We keep losing work from conveyor builders and people who link screw jacks, because we have nothing that takes a drive round a corner and splits it two ways. I want a 1:1 right-angle gearbox with one shaft in and one out on each side. Any shaft may be the driver, in either direction. Plan on 600 a year at no more than about $500 each to make.

It has to fit frames our customers already build. They bolt the box down by any of its six faces, with four M10 screws on a 110 mm square, and the shaft centres must sit 70 mm from that face. Where a shaft comes through the bolted face, the plate has a 135 H7 hole to centre us. Couplings want 32 j6 ends, 50 long, with 10 x 8 keys and an M12 thread in the end. Keep it under 310 mm across the two outputs and 200 mm from the centre to the input's tip. One fitter lifts it, so 25 kg at most. Motors run at 1,500 rpm: 7 kW all day, with 140 Nm for short heavy starts. Belts pull 1,000 N on the input and 2,000 N on an output, halfway along the shaft end. The jack people want less than 10 minutes of arc of backlash. It stands indoors, in dust and still air, near people, so no whine. Nobody will top it up, and it mustn't drip. I'd like 8,000 hours at the steady load. Shafts are normally level; upright ones can be specials.

We're a general machine shop: turning, milling, broaching, grinding, sheet metal, welding, heat treatment and paint, but no gear-generating or lapping machines. Foundries, forges, moulders, die cutters and the usual bearing and fastener stockists are all within reach.

## Design

**What the corner has to carry**

The short starts set the strength and the steady 7 kW sets the heat. I design for 160 Nm, 1,200 N on the input and 2,500 N on an output, to keep some margin over the brief.

Shaft centres 70 mm from every face mean a 140 mm cube with axes that cross at its middle. Crossed helical gears would give 1:1, but their shafts pass beside each other, so one axis would leave the centre. That leaves mitre gears. Straight teeth are easier to cut, but they meet along their whole length at once and whine. With a 35 degree spiral each tooth winds through 21 degrees across its face, against a pitch of 20, so the next tooth engages before the last lets go.

The gears have 18 teeth of module 5, 90 mm on the pitch circle and 96 over the tips. They enter through 100 mm bores with 2 mm a side to spare. Twenty teeth would already fill the bore at the pitch circle. At the middle of the 20 mm face the pitch radius is 37.9 mm, so the tooth force is 160 / 0.0379 = 4.2 kN. The spiral adds an axial thrust of about 3.4 kN outward in one direction of running and 0.8 kN inward in the other.

**A cube that opens on three sides**

The gears have to get in, so three faces take bolted bearing carriers with 100 mm spigots: a flange on each output and a longer neck on the input. A box split through the shafts would run its joint across the bores and the mounting faces.

Aluminium would be lighter, but the output bearings sit in cups whose backs are 148.5 mm apart. Over an 80 degree rise aluminium outgrows the steel shaft by about 0.14 mm, all of it extra end play of the output gear. Grey iron grows nearly with the shaft, and the 25 kg limit allows it. I cast the housing in sand on one core, because milling the chamber out of solid would cost far more time. Six faces are milled, and the bores are finished last from the bottom face. The top and bottom walls are 12 mm, the front 14 and the other three 24.

The M10 holes from three faces cross in each corner, and 15 mm of full thread remains in each, about 10 before the crossing and 5 beyond it.

**Holding the input gear**

A bearing on each side of the input gear would be stiffest, but the inner one would stand where the through shaft runs. The input's tip already stops 1.5 mm short of that shaft. So the gear overhangs two 30207 taper roller bearings in the neck.

I stand them back to back. Their load lines then meet the shaft about 50 mm apart, and the tooth force alone puts 4.2 x 75.8 / 49.5 = 6.4 kN on the inner one. Face to face in the same room, the lines would be 26 mm apart and the load 10.4 kN.

A lock nut clamps gear, inner cone, shim ring, spacer and outer cone against the shaft's collar. The stack length sets the play. I gauge the gap between the cones on a slip-fit arbor, 22.00 mm as drawn, and add an allowance. Each cone swells on its seat and takes 1.6 times its fit, so 2 x 1.6 x 0.02, plus 0.006 for the nut's squeeze and 0.03 of wanted play, makes 0.10. Bought rings in 0.05 steps and five grades of ground spacer hit that within half a hundredth.

**The through shaft**

Repeating the input's neck on both sides would make the box 360 mm wide, against 310 allowed. One bearing in each flange does the job, since the two already stand far apart.

Gear and cones must slide on from the ends, so the shaft can't carry a 45 mm seal track of its own. A hardened sleeve is pressed on after each cone, as seal track and as shoulder for the customer's hub. The input's collar needs no sleeve: its bearings go on from the other end, so the track is hardened on the shaft.

Both shafts are C45, bought quenched and tempered. At 160 Nm the 27 mm circle left beside an end's keyway, less the M12 hole, sees about 43 MPa of shear. The gears have a light 0.015 fit for centring, and keys carry the torque. The input gear's key takes 10 kN on 22 x 3 mm, or 152 MPa.

**Cutting 1,200 gears without a gear works**

The teeth are ball milled on a tilted dividing head, at an estimated 54 minutes a gear. That is 1,080 hours a year, which one machine can hold, and 600 boxes don't pay for a generator. The steel is 16MnCr5, case hardened, and the flanks are then only tumbled. Grinding or lapping them outside would add an operation on every gear, and the cost aim decides against it. The price is backlash: quench distortion stays in, so I allow 0.2 mm at the heel. Each flank falls away by 0.02 at toe, heel and tip, so that no edge bears.

**Oil for life**

An estimated 0.4 litre stands about 17 mm below the axes with the shafts level. The gears dip and splash. Four 12 mm ways in each carrier pass behind the bearing cups, and the lowest, 28 to 40 mm below the axis, lies wholly under oil. Lip seals and O-rings are FKM, since the oil may pass 100 C. The filling plug sits 0.5 mm below the front face, so that face can be bolted too. A second plug is sunk as deep in the top.

Laser-cut shims go under each carrier. The neck's sets the input gear's depth, the sum of the flanges' sets the output bearings' play, and moving thickness from one to the other sets backlash. The label is die-cut polyester film.

**Order of assembly**

Press the cups in, then put on the shims and the O-rings. Key the output shaft, slide on its gear warm, then cones and sleeves. Build the input in its neck, read its play with the nut tight (0.01 to 0.05), and bend the washer's tab. Screw on one flange, pass the output shaft through the opposite bore and close with the second flange. Slide in the neck, turning its shaft so that the spiral teeth enter mesh. Drive in the lip seals, fill, plug, label, and tape the end keys in.

**Against the brief**

- Ratio, three ends, any driver: met. The tooth counts are equal and nothing locks.
- Shaft ends, M10 pattern, 70 mm centres: met, with 32 j6 x 50 ends, 10 x 8 keys, M12 threads, a 110 mm square and 140 / 2 = 70 mm. The label stands 0.2 mm proud, so it comes off if the front face is bolted.
- 135 H7 hole: met. Paint on the rims would take up the play, so they are masked before painting and oiled against rust; bare, they have 0.043 to 0.123 mm of play.
- Size: met, 274 mm across against 310, and 180 to the input's tip against 200.
- Mass: met, about 19 kg against 25.
- 140 Nm starts: at 160 the gear key's 152 MPa is under half of C45's yield, but the shafts are worked in torsion only. Bending from teeth and belts, with the keyways' notches and fatigue, must still be worked out, above all at the input gear's seat; tooth strength is to be tested. Peaks above 160 Nm are outside the rating.
- Belt pulls: to be tested together with the tooth load.
- 7 kW all day: to be tested. I estimate up to 110 C and 0.4 bar in the sealed box at 8 kW in still air. For such duty a breather on an elbow replaces the front plug, but a plate bolted to that face leaves no room for it. The second plug, in the top wall, gives the breather a place then, as long as that wall is uppermost.
- Safe near people: missed. Iron this hot burns a hand, so a perforated sheet-metal guard must stand off the neck and the free faces, save the output sides: there a hub starts 2 mm from the flange, and the customer's guard over the coupling or belt must cover the flange too. The neck's flange comes within 2.5 mm of the edges of its face, so our guard has to stand out past the cube there and still clear the customer's plate, whichever face is bolted. That shape has to be worked out. The heat test must be run with both guards on.
- 8,000 hours: to be tested. I estimate over 10,000 for the inner input bearing at 8 kW, but only 2,000 to 3,000 at a constant 160 Nm.
- Backlash under 10 minutes: missed. 0.2 / 45 is 0.0044 rad, about 15 minutes. Boxes for jacks must have their gears finish-milled after hardening, on the same dividing head, and their keyways fitted to the keys without play, to at most 0.13 mm at the heel (0.0029 x 45), bearing play included; the extra hours have to be costed.
- No whine, no drips, no topping up, dust kept out: to be tested. The oil's grade has yet to be named, and its life at up to 110 C worked out against the 8,000 hours.
- Upright shafts: specials, with the bearings above the oil packed with grease behind retaining rings.
- $500: not costed; castings, bought parts and shop hours must be added up before release. One bearing size in four places, one flange used twice, a cored casting, laser-cut shims and gears cut in house all serve it.

Two smaller weak spots remain. The housing's thick corners need risers and chills, so I'll saw up the first casting. The neck's screws also sit close to its wall, which makes them awkward for a power driver.

**Too hot to touch, too loose for jacks**

The model that follows still lacks the guard, the jack gears, the breather and the upright boxes' retaining rings. The guard holds up the release of every box, the gears only of those sold for jacks, the breather of those run at 7 kW all day, and the rings of upright ones.

design.py (build123d, millimetres) builds the pieces and their assembly, and ends with product, the parts list, where each made piece names the folder of its shop programs. Its other words: bodies: what moves as one, the first standing still; joins: how the copies of a body hold; joints: a tree, each at 0 in the pose drawn; flexible: thin and springy; couples: gears, screws, belts and cables; order: each copy with the way it comes from, and how far; show: about six seconds of the product at work; stands: false if it is held, hung or bolted down; mounted: what a wall, door or bench holds; in_place: wound, tied or threaded where it sits; yearly: how many are made in a year; spec: the ratings, loads, sizes and flows of such a product; lead: screwed in along its way; tolerances: datums, sizes and fits that matter, by piece.

FILE: design.py
"""Right-angle spiral bevel gearbox, 140 cube, 1:1, with three shaft ends."""
from math import acos, asin, atan, cos, hypot, log, pi, radians, sin, tan

from build123d import *

# Flange, neck, shafts and gears lie along z, with z = 0 at the middle of the cube, where the two axes cross.

# Housing; with both shafts level it holds 0.4 litre of oil for life, in which the gears, the lowest rollers and the lowest oil ways dip
# A box ordered for an upright shaft has the same fill, and the bearings above the oil packed with grease over sheet-metal retaining rings
CUBE, CUBE_EDGE = 140, 1.5
FACE = CUBE / 2
MOUNT_SQUARE = 110
MOUNT_THREAD = (10, 1.5, 25, 30)  # size, pitch, tapped and drilled depth; 15 of full thread are left where three holes cross
COUNTERSINK = 0.5  # wider than the thread
BORE_D, BORE_DEPTH, BORE_LEAD = 100, 36, 1.7  # H7, with a 30 degree lead-in
CHAMBER, CHAMBER_Y, CHAMBER_R = (92, 102, 116), -5, 20  # cored oil chamber
PLUG_D, PLUG_PITCH, PLUG_L, PLUG_HEAD_D, PLUG_HEAD_H = 10, 1, 8, 14, 3  # DIN 908
PLUG_RECESS_D, PLUG_RECESS, PLUG_RING_T = 15, 4.5, 1  # the ring under the head
PLUG_WALL = FACE + CHAMBER_Y - CHAMBER[1] / 2  # the front wall; the top one is 2 thinner, and still holds the whole plug
LABEL_W, LABEL_H, LABEL_R, LABEL_T, LABEL_UP = 60, 35, 2, 0.2, 37

# Flanges and neck
FLANGE_D, FLANGE_TOP = 135 - 0.06, 82  # f7, masked from the paint and oiled: each rim centres the box in a 135 H7 bore
NECK_D, NECK_TOP, NECK_FLANGE_TOP = 90, 128, 85
BOSS_D, BOSS_TOP = 80, 85  # round the output seal
SHIM_GAUGES = (0.1, 0.15, 0.2, 0.5)
SHIM_T, SHIM_D, SHIM_HOLE = SHIM_GAUGES[-1], 133.5, BORE_D + 1  # inside the rim, however it lies on the spigot
SEAT = FACE + SHIM_T
SPIGOT_D, SPIGOT_END = BORE_D - 0.03, 58.5  # h7
ORING_D, ORING_CORD, ORING_Z, GROOVE_W = 96, 2.5, 65, 3.3
SCREWS, SCREW_PCD, SCREW_L, SCREW_SEAT = 4, 116, 20, SEAT + 6
SCREW_THREAD = (8, 1.25, 18, 20)
SCREW_HOLE, COUNTERBORE = 9, 14
SCREW_PLACES = [place.position for place in PolarLocations(SCREW_PCD / 2, SCREWS, 45)]

# Bearings 30207 and lip seals
BEARING_BORE, BEARING_OD, BEARING_T, CONE_W, CUP_W = 35, 72, 18.25, 17, 15
CUP_SEAT_D = BEARING_OD - 0.03  # N7
SHOULDER_D, CAGE_ROOM = 62, 3  # the 30207's abutment: it clears the cage and leaves a ledge of the cup for a drift
OUTPUT_CONE, INNER_CONE, ARBOR_CONE = 56, 61, 117  # the cones' back faces; the last is the outer input cone's on a slip-fit arbor, without play
OUTPUT_CUP, OUTER_CUP = OUTPUT_CONE + BEARING_T, ARBOR_CONE - BEARING_T
TRACK_D, LEAD_IN = 45, radians(25)  # the lips slide on to their tracks over a cone
OUTPUT_NOSE_D, INPUT_NOSE_D = 42.6, 41.6  # where that cone ends in the flat shoulder for a hub
OUTPUT_SEAL, INPUT_SEAL = (TRACK_D, 68, 7), (TRACK_D, 75, 8)  # the input seal's bore is wider than the cup that passes it
OUTPUT_SEAL_SEAT, INPUT_SEAL_SEAT = OUTPUT_CUP + CAGE_ROOM, 118  # each seal is driven against a shoulder
# Oil ways pass behind the cups, from the chamber to the rollers' small ends and the seals; one is lowest whichever side is down
OIL_WAYS, OIL_WAY_D, OIL_WAY_PCD = 4, 12, 68
FLANGE_WAY_END, NECK_WAY_END = OUTPUT_SEAL_SEAT - 1, INPUT_SEAL_SEAT - 1.5
OIL_WAY_PLACES = [place.position for place in PolarLocations(OIL_WAY_PCD / 2, OIL_WAYS)]

# For 0 to 0.05 of input play, spacer and rings equal the gap between the cones, gauged on the arbor in their own neck, plus an allowance
# The allowance is worked out for each shaft, from each cone's measured fit (journal less bore: 0.009 to 0.037 at m6)
CONE_FIT, SWELL = 0.02, 1.6  # the fit as drawn; a cone's race swells, and takes that many times its fit from the play
INPUT_PLAY, NUT_SQUEEZE = 0.03, 0.006  # the play aimed at, cold; what the tight nut shortens the stack by
ALLOWANCE = round(2 * SWELL * CONE_FIT + NUT_SQUEEZE + INPUT_PLAY, 2)
OUTER_CONE = ARBOR_CONE + ALLOWANCE
SPACER_D, SPACER_BORE, SHIM_RING_D, SHIM_RING_T, SPACER_STEP = 42, 35.2, 45, 0.5, 0.01
SPACER_L = OUTER_CONE - INNER_CONE - 2 * CONE_W - SHIM_RING_T
SPACER_GRADES = [round(SPACER_L + k * SPACER_STEP, 2) for k in range(-2, 3)]  # the middle one is drawn
# With the nut tight, and before its tab is bent, a dial on the shaft's end must read 0.01 to 0.05 of play
# If it doesn't, gear and key come off, the shaft is pressed outward from the inner cone, and the pack is changed by the difference

# Shafts: ends 32 j6 x 50, with keyways to DIN 6885 and tapped 60 degree centres
END_D, END_L, OUTPUT_END, INPUT_END = 32, 50, 137, 180
END_THREAD, CENTRE_D, TIP_CENTRE = (12, 1.75, 32, 37), 16, 5  # 28 of full thread, as DIN 332-2
JOURNAL_D, COLLAR_D = BEARING_BORE + CONE_FIT, 45  # m6 under the cones and the sleeves
# A hardened sleeve, pressed on with sealant against each output cone, is the seal's track and the hub's shoulder
SLEEVE_START, SLEEVE_END = OUTPUT_CONE + CONE_W, OUTPUT_END - END_L
OUTPUT_STEP, JOURNAL_END = OUTPUT_CONE - 0.5, SLEEVE_END - 0.5  # set back, so that the gear bears on its cone and a hub on the sleeve
INPUT_STEP = INNER_CONE + 2.5  # the input gear's seat rises to the journal in a cone
RELIEF_W, RELIEF = 2, 0.3  # where the grinding wheel runs out
NUT_D, NUT_PITCH, NUT_OD, NUT_H, WASHER_T = 30, 1.5, 45, 7, 1.25  # KM6 and MB6
INPUT_TIP, THREAD_END, THREAD_RELIEF_D, THREAD_RELIEF_W = 24, 33, 27.6, 3
TAB_W, TAB_SLOT, TAB_FLOOR, TAB_END = 5, 5.2, 12.4, 36.5  # slot for the washer's tab
KEY_W, KEY_H, KEY_SEAT, KEY_HUB = 10, 8, 5, 3.3
KEYWAY_W, KEYWAY_R = KEY_W - 0.02, 0.5  # P9 in the shafts; rounded corners in shafts and hubs
END_KEY_L, GEAR_KEY_L, GEAR_KEY_Z = 45, 22, 44.5  # the gear keys have square ends and bear over their whole length
TAPE_W, TAPE_T, OUTPUT_TAPE, INPUT_TAPE = 19, 0.15, 99.5, 150  # keeps the end keys in until the couplings go on

# Mitre gears: crowned spherical involute teeth on a spiral of constant angle
MODULE, TEETH, FACE_WIDTH, ADDENDUM, BACKLASH = 5, 18, 20, 4.1, 0.2  # at the heel
CROWN, TIP_RELIEF = 0.02, 0.02  # off each flank at toe and heel, and at its tip, so that no edge bears
PITCH_CONE, PRESSURE, SPIRAL = radians(45), radians(20), radians(35)
FORM_CONE, ROOT_LEAN = radians(42.1), radians(14)  # where the flank runs into the round root
HEEL = MODULE * TEETH / 2 / sin(PITCH_CONE)
TOE, MID_FACE = HEEL - FACE_WIDTH, HEEL - FACE_WIDTH / 2
TO_NORMAL = sin(PITCH_CONE) * cos(SPIRAL) * cos(PRESSURE)  # from a turn of the gear to a step square to its flank
TIP_CONE = PITCH_CONE + atan(ADDENDUM / HEEL)
GEAR_FRONT, GEAR_BACK, HUB_D = 33, 50, 60
INPUT_BORE, OUTPUT_BORE, GEAR_FIT = 32, 36, 0.015  # H6/n6: a gear slides on at 120 C and comes off with a puller; its key carries the torque
LEFT_HAND, RIGHT_HAND = -1, 1
FIRST_GAP = 360 / TEETH / 4  # from the keyway, so that a tooth meets a gap with both keys down

# Keyways: (length, middle along the shaft, the shaft's diameter there)
INPUT_KEYWAYS = [(GEAR_KEY_L + KEY_W, GEAR_KEY_Z, INPUT_BORE), (END_KEY_L, INPUT_END - END_L / 2, END_D)]
OUTPUT_KEYWAYS = [(GEAR_KEY_L + KEY_W, GEAR_KEY_Z, OUTPUT_BORE), *[(END_KEY_L, side * (OUTPUT_END - END_L / 2), END_D) for side in (1, -1)]]

UP = (Align.CENTER, Align.CENTER, Align.MIN)
DOWN = (Align.CENTER, Align.CENTER, Align.MAX)


def revolved(*corners):
    """A round body from the (diameter, z) corners of its section; a third number chamfers that corner."""
    with BuildPart() as body:
        with BuildSketch(Plane.XZ) as section:
            Polygon(*[(d / 2, z) for d, z, *_ in corners], align=None)
            for d, z, *edge in corners:
                if edge:
                    chamfer(section.vertices().sort_by_distance((d / 2, z, 0))[0], *edge)
        revolve(axis=Axis.Z)
    return body.part


def tapped_hole(d, pitch, tapped, drilled, mouth=None, angle=90):
    """A countersunk blind thread below z = 0, ending in the drill's point."""
    mouth, core = mouth or d + COUNTERSINK, round(d - pitch, 1)
    return revolved((0, 0), (mouth, 0), (d, (d - mouth) / 2 / tan(radians(angle / 2))), (d, -tapped), (core, -tapped),
                    (core, -drilled), (0, -drilled - core / 2 / tan(radians(70))))


def make_housing():
    sides = [Plane(origin=Vector(way) * FACE, z_dir=way) for way in [(1, 0, 0), (-1, 0, 0), (0, 1, 0), (0, -1, 0), (0, 0, 1), (0, 0, -1)]]
    with BuildPart() as housing:
        Box(CUBE, CUBE, CUBE)
        for plane in (Plane.XY, Plane.YZ, Plane.ZX):  # the twelve edges, four at a time
            with BuildSketch(plane) as outline:
                Rectangle(CUBE, CUBE)
                chamfer(outline.vertices(), CUBE_EDGE)
            extrude(amount=CUBE, both=True, mode=Mode.INTERSECT)
        add(make_chamber(), mode=Mode.SUBTRACT)
        with Locations(*sides[:3]):  # right, left and back take the flanges and the neck
            add(revolved((0, 0), (BORE_D + 2, 0), (BORE_D, -BORE_LEAD), (BORE_D, -BORE_DEPTH), (0, -BORE_DEPTH)), mode=Mode.SUBTRACT)
            with Locations(*SCREW_PLACES):
                add(tapped_hole(*SCREW_THREAD), mode=Mode.SUBTRACT)
        with Locations(*sides[3:5]):  # filling hole in the front, and a place for a breather in the top
            CounterBoreHole(PLUG_D / 2, PLUG_RECESS_D / 2, PLUG_RECESS, PLUG_WALL)
        for side in sides:  # mounting holes
            with Locations(side), GridLocations(MOUNT_SQUARE, MOUNT_SQUARE, 2, 2):
                add(tapped_hole(*MOUNT_THREAD), mode=Mode.SUBTRACT)
    return housing.part


def make_chamber():
    with BuildPart() as chamber:
        with Locations((0, CHAMBER_Y, 0)):
            Box(*CHAMBER)
        fillet(chamber.edges(), CHAMBER_R)
    return chamber.part


def bearing_carrier(way_end, *corners):
    """Spigot with its O-ring groove, bolting face, screw holes and oil ways, common to flange and neck."""
    low, high = ORING_Z - GROOVE_W / 2, ORING_Z + GROOVE_W / 2
    with BuildPart() as carrier:
        add(revolved((CUP_SEAT_D, SPIGOT_END, 1), (SPIGOT_D, SPIGOT_END, 1), (SPIGOT_D, low), (ORING_D, low), (ORING_D, high),
                     (SPIGOT_D, high), (SPIGOT_D, SEAT), (FLANGE_D, SEAT, 0.3), *corners))
        with Locations((0, 0, SCREW_SEAT)), Locations(*SCREW_PLACES):
            Cylinder(SCREW_HOLE / 2, SCREW_SEAT - SEAT, align=DOWN, mode=Mode.SUBTRACT)
            Cylinder(COUNTERBORE / 2, SCREW_L, align=UP, mode=Mode.SUBTRACT)
        with Locations((0, 0, SPIGOT_END)), Locations(*OIL_WAY_PLACES):
            Cylinder(OIL_WAY_D / 2, way_end - SPIGOT_END, align=UP, mode=Mode.SUBTRACT)
    return carrier.part


def make_flange():
    seal_od = OUTPUT_SEAL[1]
    return bearing_carrier(FLANGE_WAY_END, (FLANGE_D, FLANGE_TOP, 0.5), (BOSS_D, FLANGE_TOP), (BOSS_D, BOSS_TOP, 1), (seal_od + 0.6, BOSS_TOP),
                           (seal_od, BOSS_TOP - 1), (seal_od, OUTPUT_SEAL_SEAT), (SHOULDER_D, OUTPUT_SEAL_SEAT), (SHOULDER_D, OUTPUT_CUP),
                           (CUP_SEAT_D, OUTPUT_CUP))


def make_neck():
    inner, outer, seal_od = INNER_CONE + BEARING_T, OUTER_CUP, INPUT_SEAL[1]
    return bearing_carrier(NECK_WAY_END, (FLANGE_D, NECK_FLANGE_TOP, 0.5), (NECK_D, NECK_FLANGE_TOP), (NECK_D, NECK_TOP, 0.5),
                           (seal_od + 0.6, NECK_TOP), (seal_od, NECK_TOP - 1), (seal_od, INPUT_SEAL_SEAT), (CUP_SEAT_D, INPUT_SEAL_SEAT, 0.5),
                           (CUP_SEAT_D, outer), (SHOULDER_D, outer), (SHOULDER_D, inner), (CUP_SEAT_D, inner))


def make_shim():
    with BuildPart() as shim:
        with BuildSketch():
            Circle(SHIM_D / 2)
            Circle(SHIM_HOLE / 2, mode=Mode.SUBTRACT)
            with Locations(*SCREW_PLACES):
                Circle(SCREW_HOLE / 2, mode=Mode.SUBTRACT)
        extrude(amount=SHIM_T)
    return shim.part


def lead_in(nose_d, shoulder):
    """Corners from a seal's track down its lead-in to the shoulder."""
    return [(TRACK_D, shoulder - (TRACK_D - nose_d) / 2 / tan(LEAD_IN)), (nose_d, shoulder)]


def shaft_end(start, end):
    return [(END_D, start), (END_D, end, 1), (0, end)]


def relief(d, shoulder, way):
    """Corners of the shallow groove between a shoulder and the ground seat beside it."""
    return [(d - 2 * RELIEF, shoulder), (d - 2 * RELIEF, shoulder + way * RELIEF_W), (d, shoulder + way * RELIEF_W)]


def keyed_shaft(corners, keyways, ends):
    with BuildPart() as shaft:
        add(revolved(*corners))
        for length, z, d in keyways:
            with BuildPart(mode=Mode.SUBTRACT) as keyway:
                with BuildSketch(Plane.YZ.offset(d / 2 - KEY_SEAT)), Locations((0, z)):
                    SlotOverall(length, KEYWAY_W, rotation=90)
                extrude(amount=COLLAR_D / 2)
                fillet(keyway.edges().group_by(Axis.X)[0], KEYWAY_R)
        with Locations(*[Plane(origin=(0, 0, z), z_dir=(0, 0, z)) for z in ends]):
            add(tapped_hole(*END_THREAD, CENTRE_D, 60), mode=Mode.SUBTRACT)
    return shaft.part


def make_output_shaft():
    seat, end = OUTPUT_BORE + GEAR_FIT, [(JOURNAL_D, JOURNAL_END, 0.5), *shaft_end(JOURNAL_END, OUTPUT_END)]
    plain_half = [(COLLAR_D, OUTPUT_CONE, 0.5), *relief(JOURNAL_D, OUTPUT_CONE, 1), *end]
    gear_half = [(COLLAR_D, GEAR_FRONT, 0.5), (seat, GEAR_FRONT), (seat, OUTPUT_STEP - 1), (JOURNAL_D, OUTPUT_STEP), *end]
    corners = [(d, -z, *edge) for d, z, *edge in reversed(plain_half)] + gear_half
    return keyed_shaft(corners, OUTPUT_KEYWAYS, [OUTPUT_END, -OUTPUT_END])


def make_sleeve():
    return revolved((BEARING_BORE, SLEEVE_START, 0.5), (TRACK_D, SLEEVE_START, 0.5), *lead_in(OUTPUT_NOSE_D, SLEEVE_END), (BEARING_BORE, SLEEVE_END, 0.3))


def make_input_shaft():
    seat, start, shoulder = INPUT_BORE + GEAR_FIT, THREAD_END + THREAD_RELIEF_W, INPUT_END - END_L
    corners = [(0, INPUT_TIP + TIP_CENTRE), (2 * TIP_CENTRE * tan(pi / 6), INPUT_TIP), (NUT_D, INPUT_TIP, 1.2), (NUT_D, THREAD_END),
               (THREAD_RELIEF_D, THREAD_END), (THREAD_RELIEF_D, start), (seat, start, 0.5), (seat, INNER_CONE), (JOURNAL_D, INPUT_STEP),
               *reversed(relief(JOURNAL_D, OUTER_CONE, -1)), (TRACK_D, OUTER_CONE, 0.5), *lead_in(INPUT_NOSE_D, shoulder), *shaft_end(shoulder, INPUT_END)]
    with BuildPart() as shaft:
        add(keyed_shaft(corners, INPUT_KEYWAYS, [INPUT_END]))
        with BuildSketch(Plane.YZ.offset(-TAB_FLOOR)), Locations((0, INPUT_TIP)):  # slot for the tab washer
            SlotOverall(2 * (TAB_END - INPUT_TIP), TAB_SLOT, rotation=90)
        extrude(amount=-KEY_H, mode=Mode.SUBTRACT)
    return shaft.part


def make_spacer():
    return revolved((SPACER_BORE, 0, 0.3), (SPACER_D, 0, 0.3), (SPACER_D, SPACER_L, 0.3), (SPACER_BORE, SPACER_L, 0.3))


def flank(share):
    """(cone angle, half angle of the gap) on the involute flank, from its foot (0) to the tip (1)."""
    base = asin(sin(PITCH_CONE) * cos(atan(tan(PRESSURE) / cos(SPIRAL))))

    def involute(cone):
        return acos(cos(cone) / cos(base)) / sin(base) - acos(tan(base) / tan(cone))

    cone, eased = FORM_CONE + share * (TIP_CONE - FORM_CONE), TIP_RELIEF * share ** 4 / (MID_FACE * TO_NORMAL)
    return cone, (pi + BACKLASH / MODULE) / (2 * TEETH) + involute(cone) - involute(PITCH_CONE) + eased


def root(share):
    """The same on the round root, from one flank's foot (-1) to the other's (1)."""
    half, turn = flank(0)[1] / cos(ROOT_LEAN), share * (pi / 2 - ROOT_LEAN)
    return FORM_CONE - half * sin(FORM_CONE) * cos(SPIRAL) * (cos(turn) - sin(ROOT_LEAN)), half * sin(turn)


def on_spiral(cone, angle, distance, hand):
    """The point of a tooth gap at that distance from the apex; the gap widens toward both ends by the crown."""
    crown = CROWN * (2 * (distance - MID_FACE) / FACE_WIDTH) ** 2 / (MID_FACE * TO_NORMAL)
    angle *= 1 + crown / (pi / 2 / TEETH)
    angle += hand * tan(SPIRAL) / sin(PITCH_CONE) * log(distance / MID_FACE)
    return Vector(sin(cone) * cos(angle), sin(cone) * sin(angle), cos(cone)) * distance


def make_tooth_gap(hand):
    rising = [flank(1.1 * k / 7) for k in range(8)]
    curves = [[(cone, -angle) for cone, angle in reversed(rising)], [root(k / 4) for k in range(-4, 5)], rising]
    with BuildPart() as gap:
        for z in range(27, 53, 5):
            with BuildSketch(Plane.XY.offset(z)):
                with BuildLine():
                    sides = [Spline([on_spiral(cone, angle, z / cos(cone), hand) - Vector(0, 0, z) for cone, angle in curve]) for curve in curves]
                    Line(sides[-1] @ 1, sides[0] @ 0)
                make_face()
        loft()
    return gap.part


def make_gear_blank(bore, hub_end):
    def tip(distance):
        slant = distance / cos(TIP_CONE - PITCH_CONE)
        return 2 * slant * sin(TIP_CONE), slant * cos(TIP_CONE)

    def end_cone(distance, z):  # square to the pitch cone
        return 2 * (distance - z * cos(PITCH_CONE)) / sin(PITCH_CONE), z

    return revolved((bore, GEAR_FRONT, 1), end_cone(TOE, GEAR_FRONT), tip(TOE), tip(HEEL), end_cone(HEEL, GEAR_BACK),
                    (HUB_D, GEAR_BACK, 1), (HUB_D, hub_end, 0.5), (bore, hub_end, 0.5))


def bevel_gear(hand, bore, hub_end):
    with BuildPart() as gear:
        add(make_gear_blank(bore, hub_end))
        with BuildSketch(Plane.XY.offset(GEAR_FRONT)):  # keyway
            RectangleRounded(bore / 2 + KEY_HUB, KEY_W, KEYWAY_R, align=(Align.MIN, Align.CENTER))
        extrude(amount=hub_end - GEAR_FRONT, mode=Mode.SUBTRACT)
        with PolarLocations(0, TEETH, FIRST_GAP):
            add(make_tooth_gap(hand), mode=Mode.SUBTRACT)
    return gear.part


def make_input_gear():
    return bevel_gear(LEFT_HAND, INPUT_BORE, INNER_CONE)


def make_output_gear():
    return bevel_gear(RIGHT_HAND, OUTPUT_BORE, OUTPUT_CONE)


def make_label():
    with BuildPart() as label:
        with BuildSketch():
            RectangleRounded(LABEL_W, LABEL_H, LABEL_R)
        extrude(amount=LABEL_T)
    return label.part


# Bought parts
ROLLERS, RACE_ANGLE, ROLLER_LEAN, RACE_APEX = 17, 13.86, 11.93, -117.4  # 30207; the cup's back is z = 0


def race_d(angle, z):
    return 2 * (z - RACE_APEX) * tan(radians(angle))


def make_cup():
    return revolved((race_d(RACE_ANGLE, 0) + 0.1, 0), (BEARING_OD, 0, 1.5), (BEARING_OD, CUP_W), (race_d(RACE_ANGLE, CUP_W) + 0.1, CUP_W))


def make_cone():
    front, low, high, start, length = BEARING_T - CONE_W, 3.5, 15, 123.6, 11.6
    small, large = (race_d(2 * ROLLER_LEAN - RACE_ANGLE, z) + 0.1 for z in (low, high))
    taper = tan(radians(RACE_ANGLE - ROLLER_LEAN))
    with BuildPart() as cone:
        add(revolved((BEARING_BORE, front), (small + 2, front), (small + 2, low), (small, low), (large, high), (large + 6, high),
                     (large + 6, BEARING_T), (BEARING_BORE, BEARING_T, 1.5)))
        with PolarLocations(0, ROLLERS), Locations(Pos(0, 0, RACE_APEX) * Rot(0, ROLLER_LEAN, 0) * Pos(0, 0, start)):
            Cone(start * taper, (start + length) * taper, length, align=UP)
        add(revolved((52, 2.3), (54, 2.3), (60, 16.2), (58, 16.2)))  # cage
    return cone.part

def make_seal(d, od, w):
    """Air side on z = 0; a dust lip, and the sprung oil lip toward +z."""
    case = [(od - 0.6, 0), (od, 0.7), (od, w, 0.5), (od - 4.5, w), (od - 4.5, 2)]
    lips = [(d + 4, 2), (d + 4, w - 0.4), (d + 3, w - 0.4), (d, w - 2), (d + 2.8, 2), (d + 2.8, 1.2), (d, 0.7), (d, 0.3), (d + 3, 0)]
    with BuildPart() as seal:
        add(revolved(*case, *lips))
        with Locations((0, 0, w - 2.4)):
            Torus(d / 2 + 2.2, 0.6)  # garter spring
    return seal.part


def make_oring():
    with BuildPart() as ring:
        Torus((ORING_D + ORING_CORD) / 2, ORING_CORD / 2)
    return ring.part


def socket_screw(d, length, head_d, head_h, key, socket, mouth):
    with BuildPart() as screw:
        add(revolved((0, -length), (d, -length, 0.6), (d, 0), (head_d, 0), (head_d, head_h, 0.3), (mouth, head_h), (0, head_h - mouth / 2)))
        with BuildSketch(Plane.XY.offset(head_h)):
            RegularPolygon(key / 2, 6, major_radius=False)
        extrude(amount=-socket, mode=Mode.SUBTRACT)
    return screw.part


def make_screw():
    return socket_screw(SCREW_THREAD[0], SCREW_L, 13, 5, 5, 4, 6)  # DIN 7984

def make_plug():
    return socket_screw(PLUG_D, PLUG_L, PLUG_HEAD_D, PLUG_HEAD_H, 5, 5, 8)


def make_plug_ring():
    return revolved((PLUG_D + 0.2, 0), (PLUG_HEAD_D, 0), (PLUG_HEAD_D, PLUG_RING_T), (PLUG_D + 0.2, PLUG_RING_T))


def make_shim_ring():
    return revolved((BEARING_BORE + 0.1, 0), (SHIM_RING_D, 0), (SHIM_RING_D, SHIM_RING_T), (BEARING_BORE + 0.1, SHIM_RING_T))


def make_key(outline, length):
    with BuildPart() as key:
        with BuildSketch():
            outline(length, KEY_W)
        extrude(amount=KEY_H)
        chamfer(key.edges().group_by(Axis.Z)[0] + key.edges().group_by(Axis.Z)[-1], 0.5)
    return key.part


def make_lock_nut():
    with BuildPart() as nut:
        add(revolved((NUT_D, 0), (NUT_OD, 0, 0.5), (NUT_OD, NUT_H, 2), (NUT_D, NUT_H)))
        with PolarLocations(NUT_OD / 2, 4):
            Box(4, TAB_W, NUT_H, align=UP, mode=Mode.SUBTRACT)
    return nut.part


def make_tab_washer():
    # The spare tabs are dished as sold, and lie flat here
    ring_d, tabs_d, tabs, tab_w, bent_r = 38, 49, 13, 4.6, NUT_OD / 2 - 1.3
    with BuildPart() as washer:
        with BuildSketch():
            Circle(ring_d / 2)
            with PolarLocations(0, tabs - 1, 360 / tabs, 360 - 360 / tabs):
                Rectangle(tabs_d / 2, tab_w, align=(Align.MIN, Align.CENTER))
            Rectangle(bent_r, tab_w, align=(Align.MIN, Align.CENTER))
            Circle(NUT_D / 2 + 0.05, mode=Mode.SUBTRACT)
            with Locations((-NUT_D / 2, 0)):  # inner tab, in the shaft's slot
                Rectangle(5, TAB_W)
        extrude(amount=WASHER_T)
        with Locations((bent_r, 0, WASHER_T)):  # one outer tab is bent into a slot of the nut
            Box(WASHER_T, tab_w, 5, align=DOWN)
    return washer.part


def make_tape():
    """One turn, drawn tight over the shaft end and its key."""
    crown = END_D / 2 - KEY_SEAT + KEY_H
    leaves = atan(KEY_W / 2 / crown) + acos(END_D / 2 / hypot(crown, KEY_W / 2))
    x, y = END_D / 2 * cos(leaves), END_D / 2 * sin(leaves)
    with BuildPart() as tape:
        with BuildSketch():
            with BuildLine():
                ThreePointArc((x, y), (-END_D / 2, 0), (x, -y))
                Polyline((x, -y), (crown, -KEY_W / 2), (crown, KEY_W / 2), (x, y))
            inside = make_face()
            offset(amount=TAPE_T)
            add(inside, mode=Mode.SUBTRACT)
        extrude(amount=TAPE_W)
    return tape.part


# Each shaft's frame has z pointing outward and x at the floor, as the keys do
MIDDLE = (0, 0, FACE)
LEFT, RIGHT, BACK = (Plane(MIDDLE, x_dir=(0, 0, -1), z_dir=way).location for way in [(-1, 0, 0), (1, 0, 0), (0, 1, 0)])
FRONT = Plane((0, -FACE, FACE), x_dir=(1, 0, 0), z_dir=(0, -1, 0)).location
TOP = Pos(0, 0, CUBE)
FLIP = Rot(180, 0, 0)

if __name__ == "__main__":
    flange, shim, cup, cone, oring, screw, tape = make_flange(), make_shim(), make_cup(), make_cone(), make_oring(), make_screw(), make_tape()
    output_seal, sleeve, gear_key, end_key = make_seal(*OUTPUT_SEAL), make_sleeve(), make_key(Rectangle, GEAR_KEY_L), make_key(SlotOverall, END_KEY_L)
    plug_ring, plug = make_plug_ring(), make_plug()
    bearings = [LEFT * Pos(0, 0, OUTPUT_CUP) * FLIP, RIGHT * Pos(0, 0, OUTPUT_CUP) * FLIP,
                BACK * Pos(0, 0, INNER_CONE + BEARING_T) * FLIP, BACK * Pos(0, 0, OUTER_CUP)]
    keys = [frame * Pos(d / 2 - KEY_SEAT, 0, z) * Rot(0, 90, 0) for frame, keyways in [(LEFT, OUTPUT_KEYWAYS), (BACK, INPUT_KEYWAYS)] for _, z, d in keyways]
    assembly = Compound(children=[
        Pos(MIDDLE) * make_housing(),  # Housing-1
        *[side * flange for side in (LEFT, RIGHT)],  # Flange
        BACK * make_neck(),  # Neck-1
        *[side * Pos(0, 0, FACE) * shim for side in (LEFT, RIGHT, BACK)],  # Shim
        *[side * Pos(0, 0, ORING_Z) * oring for side in (LEFT, RIGHT, BACK)],  # O-ring
        *[side * Pos(0, 0, SCREW_SEAT) * Pos(place) * screw for side in (LEFT, RIGHT, BACK) for place in SCREW_PLACES],  # Screw
        *[place * cup for place in bearings],  # Bearing cup
        *[place * cone for place in [*bearings[:3], bearings[3] * Pos(0, 0, ALLOWANCE)]],  # Bearing cone
        *[side * Pos(0, 0, OUTPUT_SEAL_SEAT + OUTPUT_SEAL[2]) * FLIP * output_seal for side in (LEFT, RIGHT)],  # Output seal
        BACK * Pos(0, 0, INPUT_SEAL_SEAT + INPUT_SEAL[2]) * FLIP * make_seal(*INPUT_SEAL),  # Input seal-1
        LEFT * make_output_shaft(),  # Output shaft-1
        LEFT * make_output_gear(),  # Output gear-1
        *[side * sleeve for side in (LEFT, RIGHT)],  # Sleeve
        BACK * make_input_shaft(),  # Input shaft-1
        BACK * make_input_gear(),  # Input gear-1
        BACK * Pos(0, 0, INNER_CONE + CONE_W + SHIM_RING_T) * make_spacer(),  # Spacer-1
        BACK * Pos(0, 0, INNER_CONE + CONE_W) * make_shim_ring(),  # Shim ring-1
        BACK * Pos(0, 0, GEAR_FRONT - WASHER_T) * make_tab_washer(),  # Tab washer-1
        BACK * Pos(0, 0, GEAR_FRONT - WASHER_T - NUT_H) * make_lock_nut(),  # Lock nut-1
        *[keys[k] * gear_key for k in (0, 3)],  # Gear key
        *[keys[k] * end_key for k in (1, 2, 4)],  # End key
        *[side * Pos(0, 0, z) * tape for side, z in [(LEFT, OUTPUT_TAPE), (RIGHT, OUTPUT_TAPE), (BACK, INPUT_TAPE)]],  # Tape
        *[side * Pos(0, 0, -PLUG_RECESS) * plug_ring for side in (FRONT, TOP)],  # Plug ring
        *[side * Pos(0, 0, PLUG_RING_T - PLUG_RECESS) * plug for side in (FRONT, TOP)],  # Oil plug
        FRONT * Pos(0, LABEL_UP, 0) * make_label(),  # Label-1
    ])

PAINT = "#6d7c8b paint"
BEARING = {"bought": "taper roller bearing 30207, 35 x 72 x 18.25", "material": "bearing steel 100Cr6", "finish": "ground steel"}
SEAL = {"material": "rubber FKM", "finish": "black rubber"}  # in still air the oil may pass the 100 C that NBR bears
KEY = {"material": "steel C45", "finish": "bright steel"}
TO_LEFT, TO_RIGHT, TO_BACK, TO_FRONT, BELOW = [-1, 0, 0], [1, 0, 0], [0, 1, 0], [0, -1, 0], [0, 0, -1]


def thread(male, d, pitch, start, end):
    return [{"male": male, "d": d, "pitch": pitch, "from": [0, 0, start], "to": [0, 0, end]}]


def put(copies, way, travel):
    return {"put": copies.split(", "), "from": way, "travel": travel}


def screws(first):
    return ", ".join(f"Screw-{first + k}" for k in range(SCREWS))


product = {
    "name": "Right-angle spiral bevel gearbox, 140 cube, 1:1",
    "yearly": 600,
    "pieces": {
        "Housing": {"folder": "housing", "material": "cast iron", "finish": PAINT},
        "Flange": {"folder": "flange", "material": "cast iron", "finish": PAINT},
        "Neck": {"folder": "neck", "material": "cast iron", "finish": PAINT},
        "Shim": {"folder": "shim", "material": "steel DC01", "finish": "steel"},
        # The shafts' C45 is bought quenched and tempered
        "Output shaft": {"folder": "output_shaft", "material": "steel C45", "finish": "ground steel"},
        "Input shaft": {"folder": "input_shaft", "material": "steel C45", "finish": "ground steel"},
        "Output gear": {"folder": "output_gear", "material": "case-hardening steel 16MnCr5", "finish": "steel"},
        "Input gear": {"folder": "input_gear", "material": "case-hardening steel 16MnCr5", "finish": "steel"},
        "Spacer": {"folder": "spacer", "material": "steel C45", "finish": "steel"},
        "Sleeve": {"folder": "sleeve", "material": "bearing steel 100Cr6", "finish": "ground steel"},
        "Label": {"folder": "label", "material": "PET", "finish": "#d8dae0 plastic"},
        "Bearing cup": {**BEARING, "grams": 106},
        "Bearing cone": {**BEARING, "grams": 214},
        "Output seal": {"bought": "rotary shaft seal 45 x 68 x 7, type AS, fkm", **SEAL, "grams": 28},
        "Input seal": {"bought": "rotary shaft seal 45 x 75 x 8, type AS, fkm", **SEAL, "grams": 36},
        "O-ring": {"bought": "ORING 96x2.5", **SEAL},
        "Shim ring": {"bought": "shim ring 35 x 45 x 0.5, steel, DIN 988", "material": "steel strip, cold rolled", "finish": "steel", "grams": 2.5},
        "Screw": {"bought": "low-head socket cap screw DIN 7984 M8x20, class 08.8, with locking adhesive DIN 267-27",
                  "material": "bolt steel 23MnB4", "finish": "zinc steel", "grams": 11, "threads": thread(True, *SCREW_THREAD[:2], 0, -SCREW_L)},
        "Lock nut": {"bought": "bearing lock nut KM6 DIN 981, M30x1.5", "material": "steel C45", "finish": "steel", "grams": 43,
                     "threads": thread(False, NUT_D, NUT_PITCH, 0, NUT_H)},
        "Tab washer": {"bought": "tab washer MB6 DIN 5406", "material": "steel DC01", "finish": "steel", "grams": 8},
        "Gear key": {"bought": "square-ended parallel key DIN6885 B 10 x 8 x 22, steel C45", **KEY, "grams": 14},
        "End key": {"bought": "parallel key DIN6885 A 10 x 8 x 45, steel C45", **KEY, "grams": 27},
        "Tape": {"bought": "PVC adhesive tape, 19 wide, red", "material": "PVC", "finish": "#c42838 plastic", "grams": 0.4, "flexible": True},
        "Plug ring": {"bought": "flat sealing ring DIN 7603 10 x 14 x 1, copper, for M10", "material": "copper", "finish": "copper", "grams": 0.6},
        "Oil plug": {"bought": "screw plug DIN908 M10x1, steel, hexagon socket 5", "material": "mild steel S235", "finish": PAINT, "grams": 7,
                     "threads": thread(True, PLUG_D, PLUG_PITCH, 0, -PLUG_L)},
    },
    "bodies": {
        "case": ["Housing-1"],
        "input": ["Input shaft-1", "Input gear-1", "Bearing cone-3", "Bearing cone-4", "Spacer-1", "Shim ring-1", "Tab washer-1", "Lock nut-1",
                  "Gear key-2", "End key-3", "Tape-3"],
        "output": ["Output shaft-1", "Output gear-1", "Bearing cone-1", "Bearing cone-2", "Sleeve-1", "Sleeve-2",
                   "Gear key-1", "End key-1", "End key-2", "Tape-1", "Tape-2"],
    },
    "joins": [
        # Each gear key is shut in by its keyway and the hub
        *[[f"Bearing cup-{k}", seat, "press"] for k, seat in enumerate(["Flange-1", "Flange-2", "Neck-1", "Neck-1"], 1)],
        *[[copy, "Output shaft-1", "press"] for copy in ["Bearing cone-1", "Bearing cone-2", "Output gear-1", "End key-1", "End key-2"]],
        *[[copy, "Input shaft-1", "press"] for copy in ["Bearing cone-3", "Bearing cone-4", "Input gear-1", "End key-3"]],
        ["Sleeve-1", "Output shaft-1", "press"], ["Sleeve-2", "Output shaft-1", "press"],
        ["Output seal-1", "Flange-1", "press"], ["Output seal-2", "Flange-2", "press"], ["Input seal-1", "Neck-1", "press"],
        ["Tape-1", "Output shaft-1", "glue"], ["Tape-2", "Output shaft-1", "glue"], ["Tape-3", "Input shaft-1", "glue"],
        ["Label-1", "Housing-1", "glue"],
    ],
    "joints": [
        {"name": "input", "type": "hinge", "on": "case", "moves": "input", "at": MIDDLE, "axis": TO_BACK},
        {"name": "output", "type": "hinge", "on": "case", "moves": "output", "at": MIDDLE, "axis": TO_LEFT},
    ],
    "couples": [{"follows": "output", "drive": "input", "ratio": -1, "between": ["Output gear-1", "Input gear-1"]}],
    "order": [
        put("Housing-1", [0, 0, 1], 150),
        {"group": "output", "steps": [
            {"put": ["Output shaft-1"]}, put("Gear key-1", BELOW, 20), put("Output gear-1", TO_LEFT, 115),
            put("Bearing cone-1", TO_LEFT, 85), put("Bearing cone-2", TO_RIGHT, 85), put("Sleeve-1", TO_LEFT, 70), put("Sleeve-2", TO_RIGHT, 70)]},
        {"group": "left flange", "steps": [{"put": ["Flange-1"]}, put("Bearing cup-1", TO_RIGHT, 25), put("Shim-1", TO_RIGHT, 20), put("O-ring-1", TO_RIGHT, 15)]},
        {"group": "right flange", "steps": [{"put": ["Flange-2"]}, put("Bearing cup-2", TO_LEFT, 25), put("Shim-2", TO_LEFT, 20), put("O-ring-2", TO_LEFT, 15)]},
        {"group": "input", "steps": [
            {"put": ["Input shaft-1"]}, put("Bearing cone-4", TO_FRONT, 100), put("Spacer-1", TO_FRONT, 85), put("Shim ring-1", TO_FRONT, 60)]},
        {"group": "neck", "steps": [
            {"put": ["Neck-1"]}, put("Bearing cup-3", TO_FRONT, 30), put("Bearing cup-4", TO_BACK, 35), put("Shim-3", TO_FRONT, 20),
            put("O-ring-3", TO_FRONT, 15), put("@input", TO_BACK, 110), put("Bearing cone-3", TO_FRONT, 60), {"put": ["Gear key-2"], "path": [[0, 0, -10], [0, -40, 0]]},
            put("Input gear-1", TO_FRONT, 45), put("Tab washer-1", TO_FRONT, 15), put("Lock nut-1", TO_FRONT, 15)]},
        put("@right flange", TO_RIGHT, 20), put(screws(5), TO_RIGHT, 30),
        put("@output", TO_LEFT, 215),
        put("@left flange", TO_LEFT, 85), put(screws(1), TO_LEFT, 30),
        {**put("@neck", TO_BACK, 55), "lead": LEFT_HAND * 480, "at": MIDDLE},  # only the shaft turns as the teeth slide into mesh, not the neck
        put(screws(9), TO_BACK, 30),
        put("Output seal-1", TO_LEFT, 65), put("Output seal-2", TO_RIGHT, 65), put("Input seal-1", TO_BACK, 65),
        # The oil is poured in before the front plug, and both plugs are painted over once they are tight
        put("Plug ring-2", [0, 0, 1], 15), put("Oil plug-2", [0, 0, 1], 20),
        put("Plug ring-1", TO_FRONT, 15), put("Oil plug-1", TO_FRONT, 20), put("Label-1", TO_FRONT, 10),
        put("End key-1, End key-2, End key-3", BELOW, 15),
        {"put": ["Tape-1", "Tape-2", "Tape-3"], "in_place": "wound"},
    ],
    "show": [{"move": {"input": 720}, "seconds": 4, "steady": True}, {"move": {"input": 360}, "seconds": 2, "steady": True}],
    "spec": {"size": [2 * OUTPUT_END, FACE + INPUT_END, CUBE], "grams": 19000, "mates": [["Housing-1", "M10"], ["Housing-1", f"holes {MOUNT_SQUARE}"]],
             # The motor is the user's (30 kW, four poles); 160 Nm at 1500 rpm is a short-time rating, since heat allows about 8 kW for good
             "work": [{"drive": "input", "by": "motor", "out": "output", "travel": 360, "newtons": 160000, "rated": 195000}],
             "loads": [{"joint": "input", "newton_metres": 195},
                       {"on": "Input shaft-1", "newtons": 1200, "way": BELOW, "at": [0, INPUT_END - END_L / 2, FACE]},
                       {"on": "Output shaft-1", "newtons": 2500, "way": BELOW, "at": [OUTPUT_END - END_L / 2, 0, FACE]},
                       {"on": "Input shaft-1", "newtons": 360, "way": TO_FRONT, "at": [0, INPUT_END, FACE]},
                       {"on": "Output shaft-1", "newtons": 750, "way": TO_LEFT, "at": [OUTPUT_END, 0, FACE]}]},
    "tolerances": {piece: {"features": [{"at": [FLANGE_D / 2, 0, SCREW_SEAT], "size": [-0.023, 0.017]}]} for piece in ("Flange", "Neck")},  # 135 f7
    "stands": False,
    "mounted": ["Housing-1"],
}
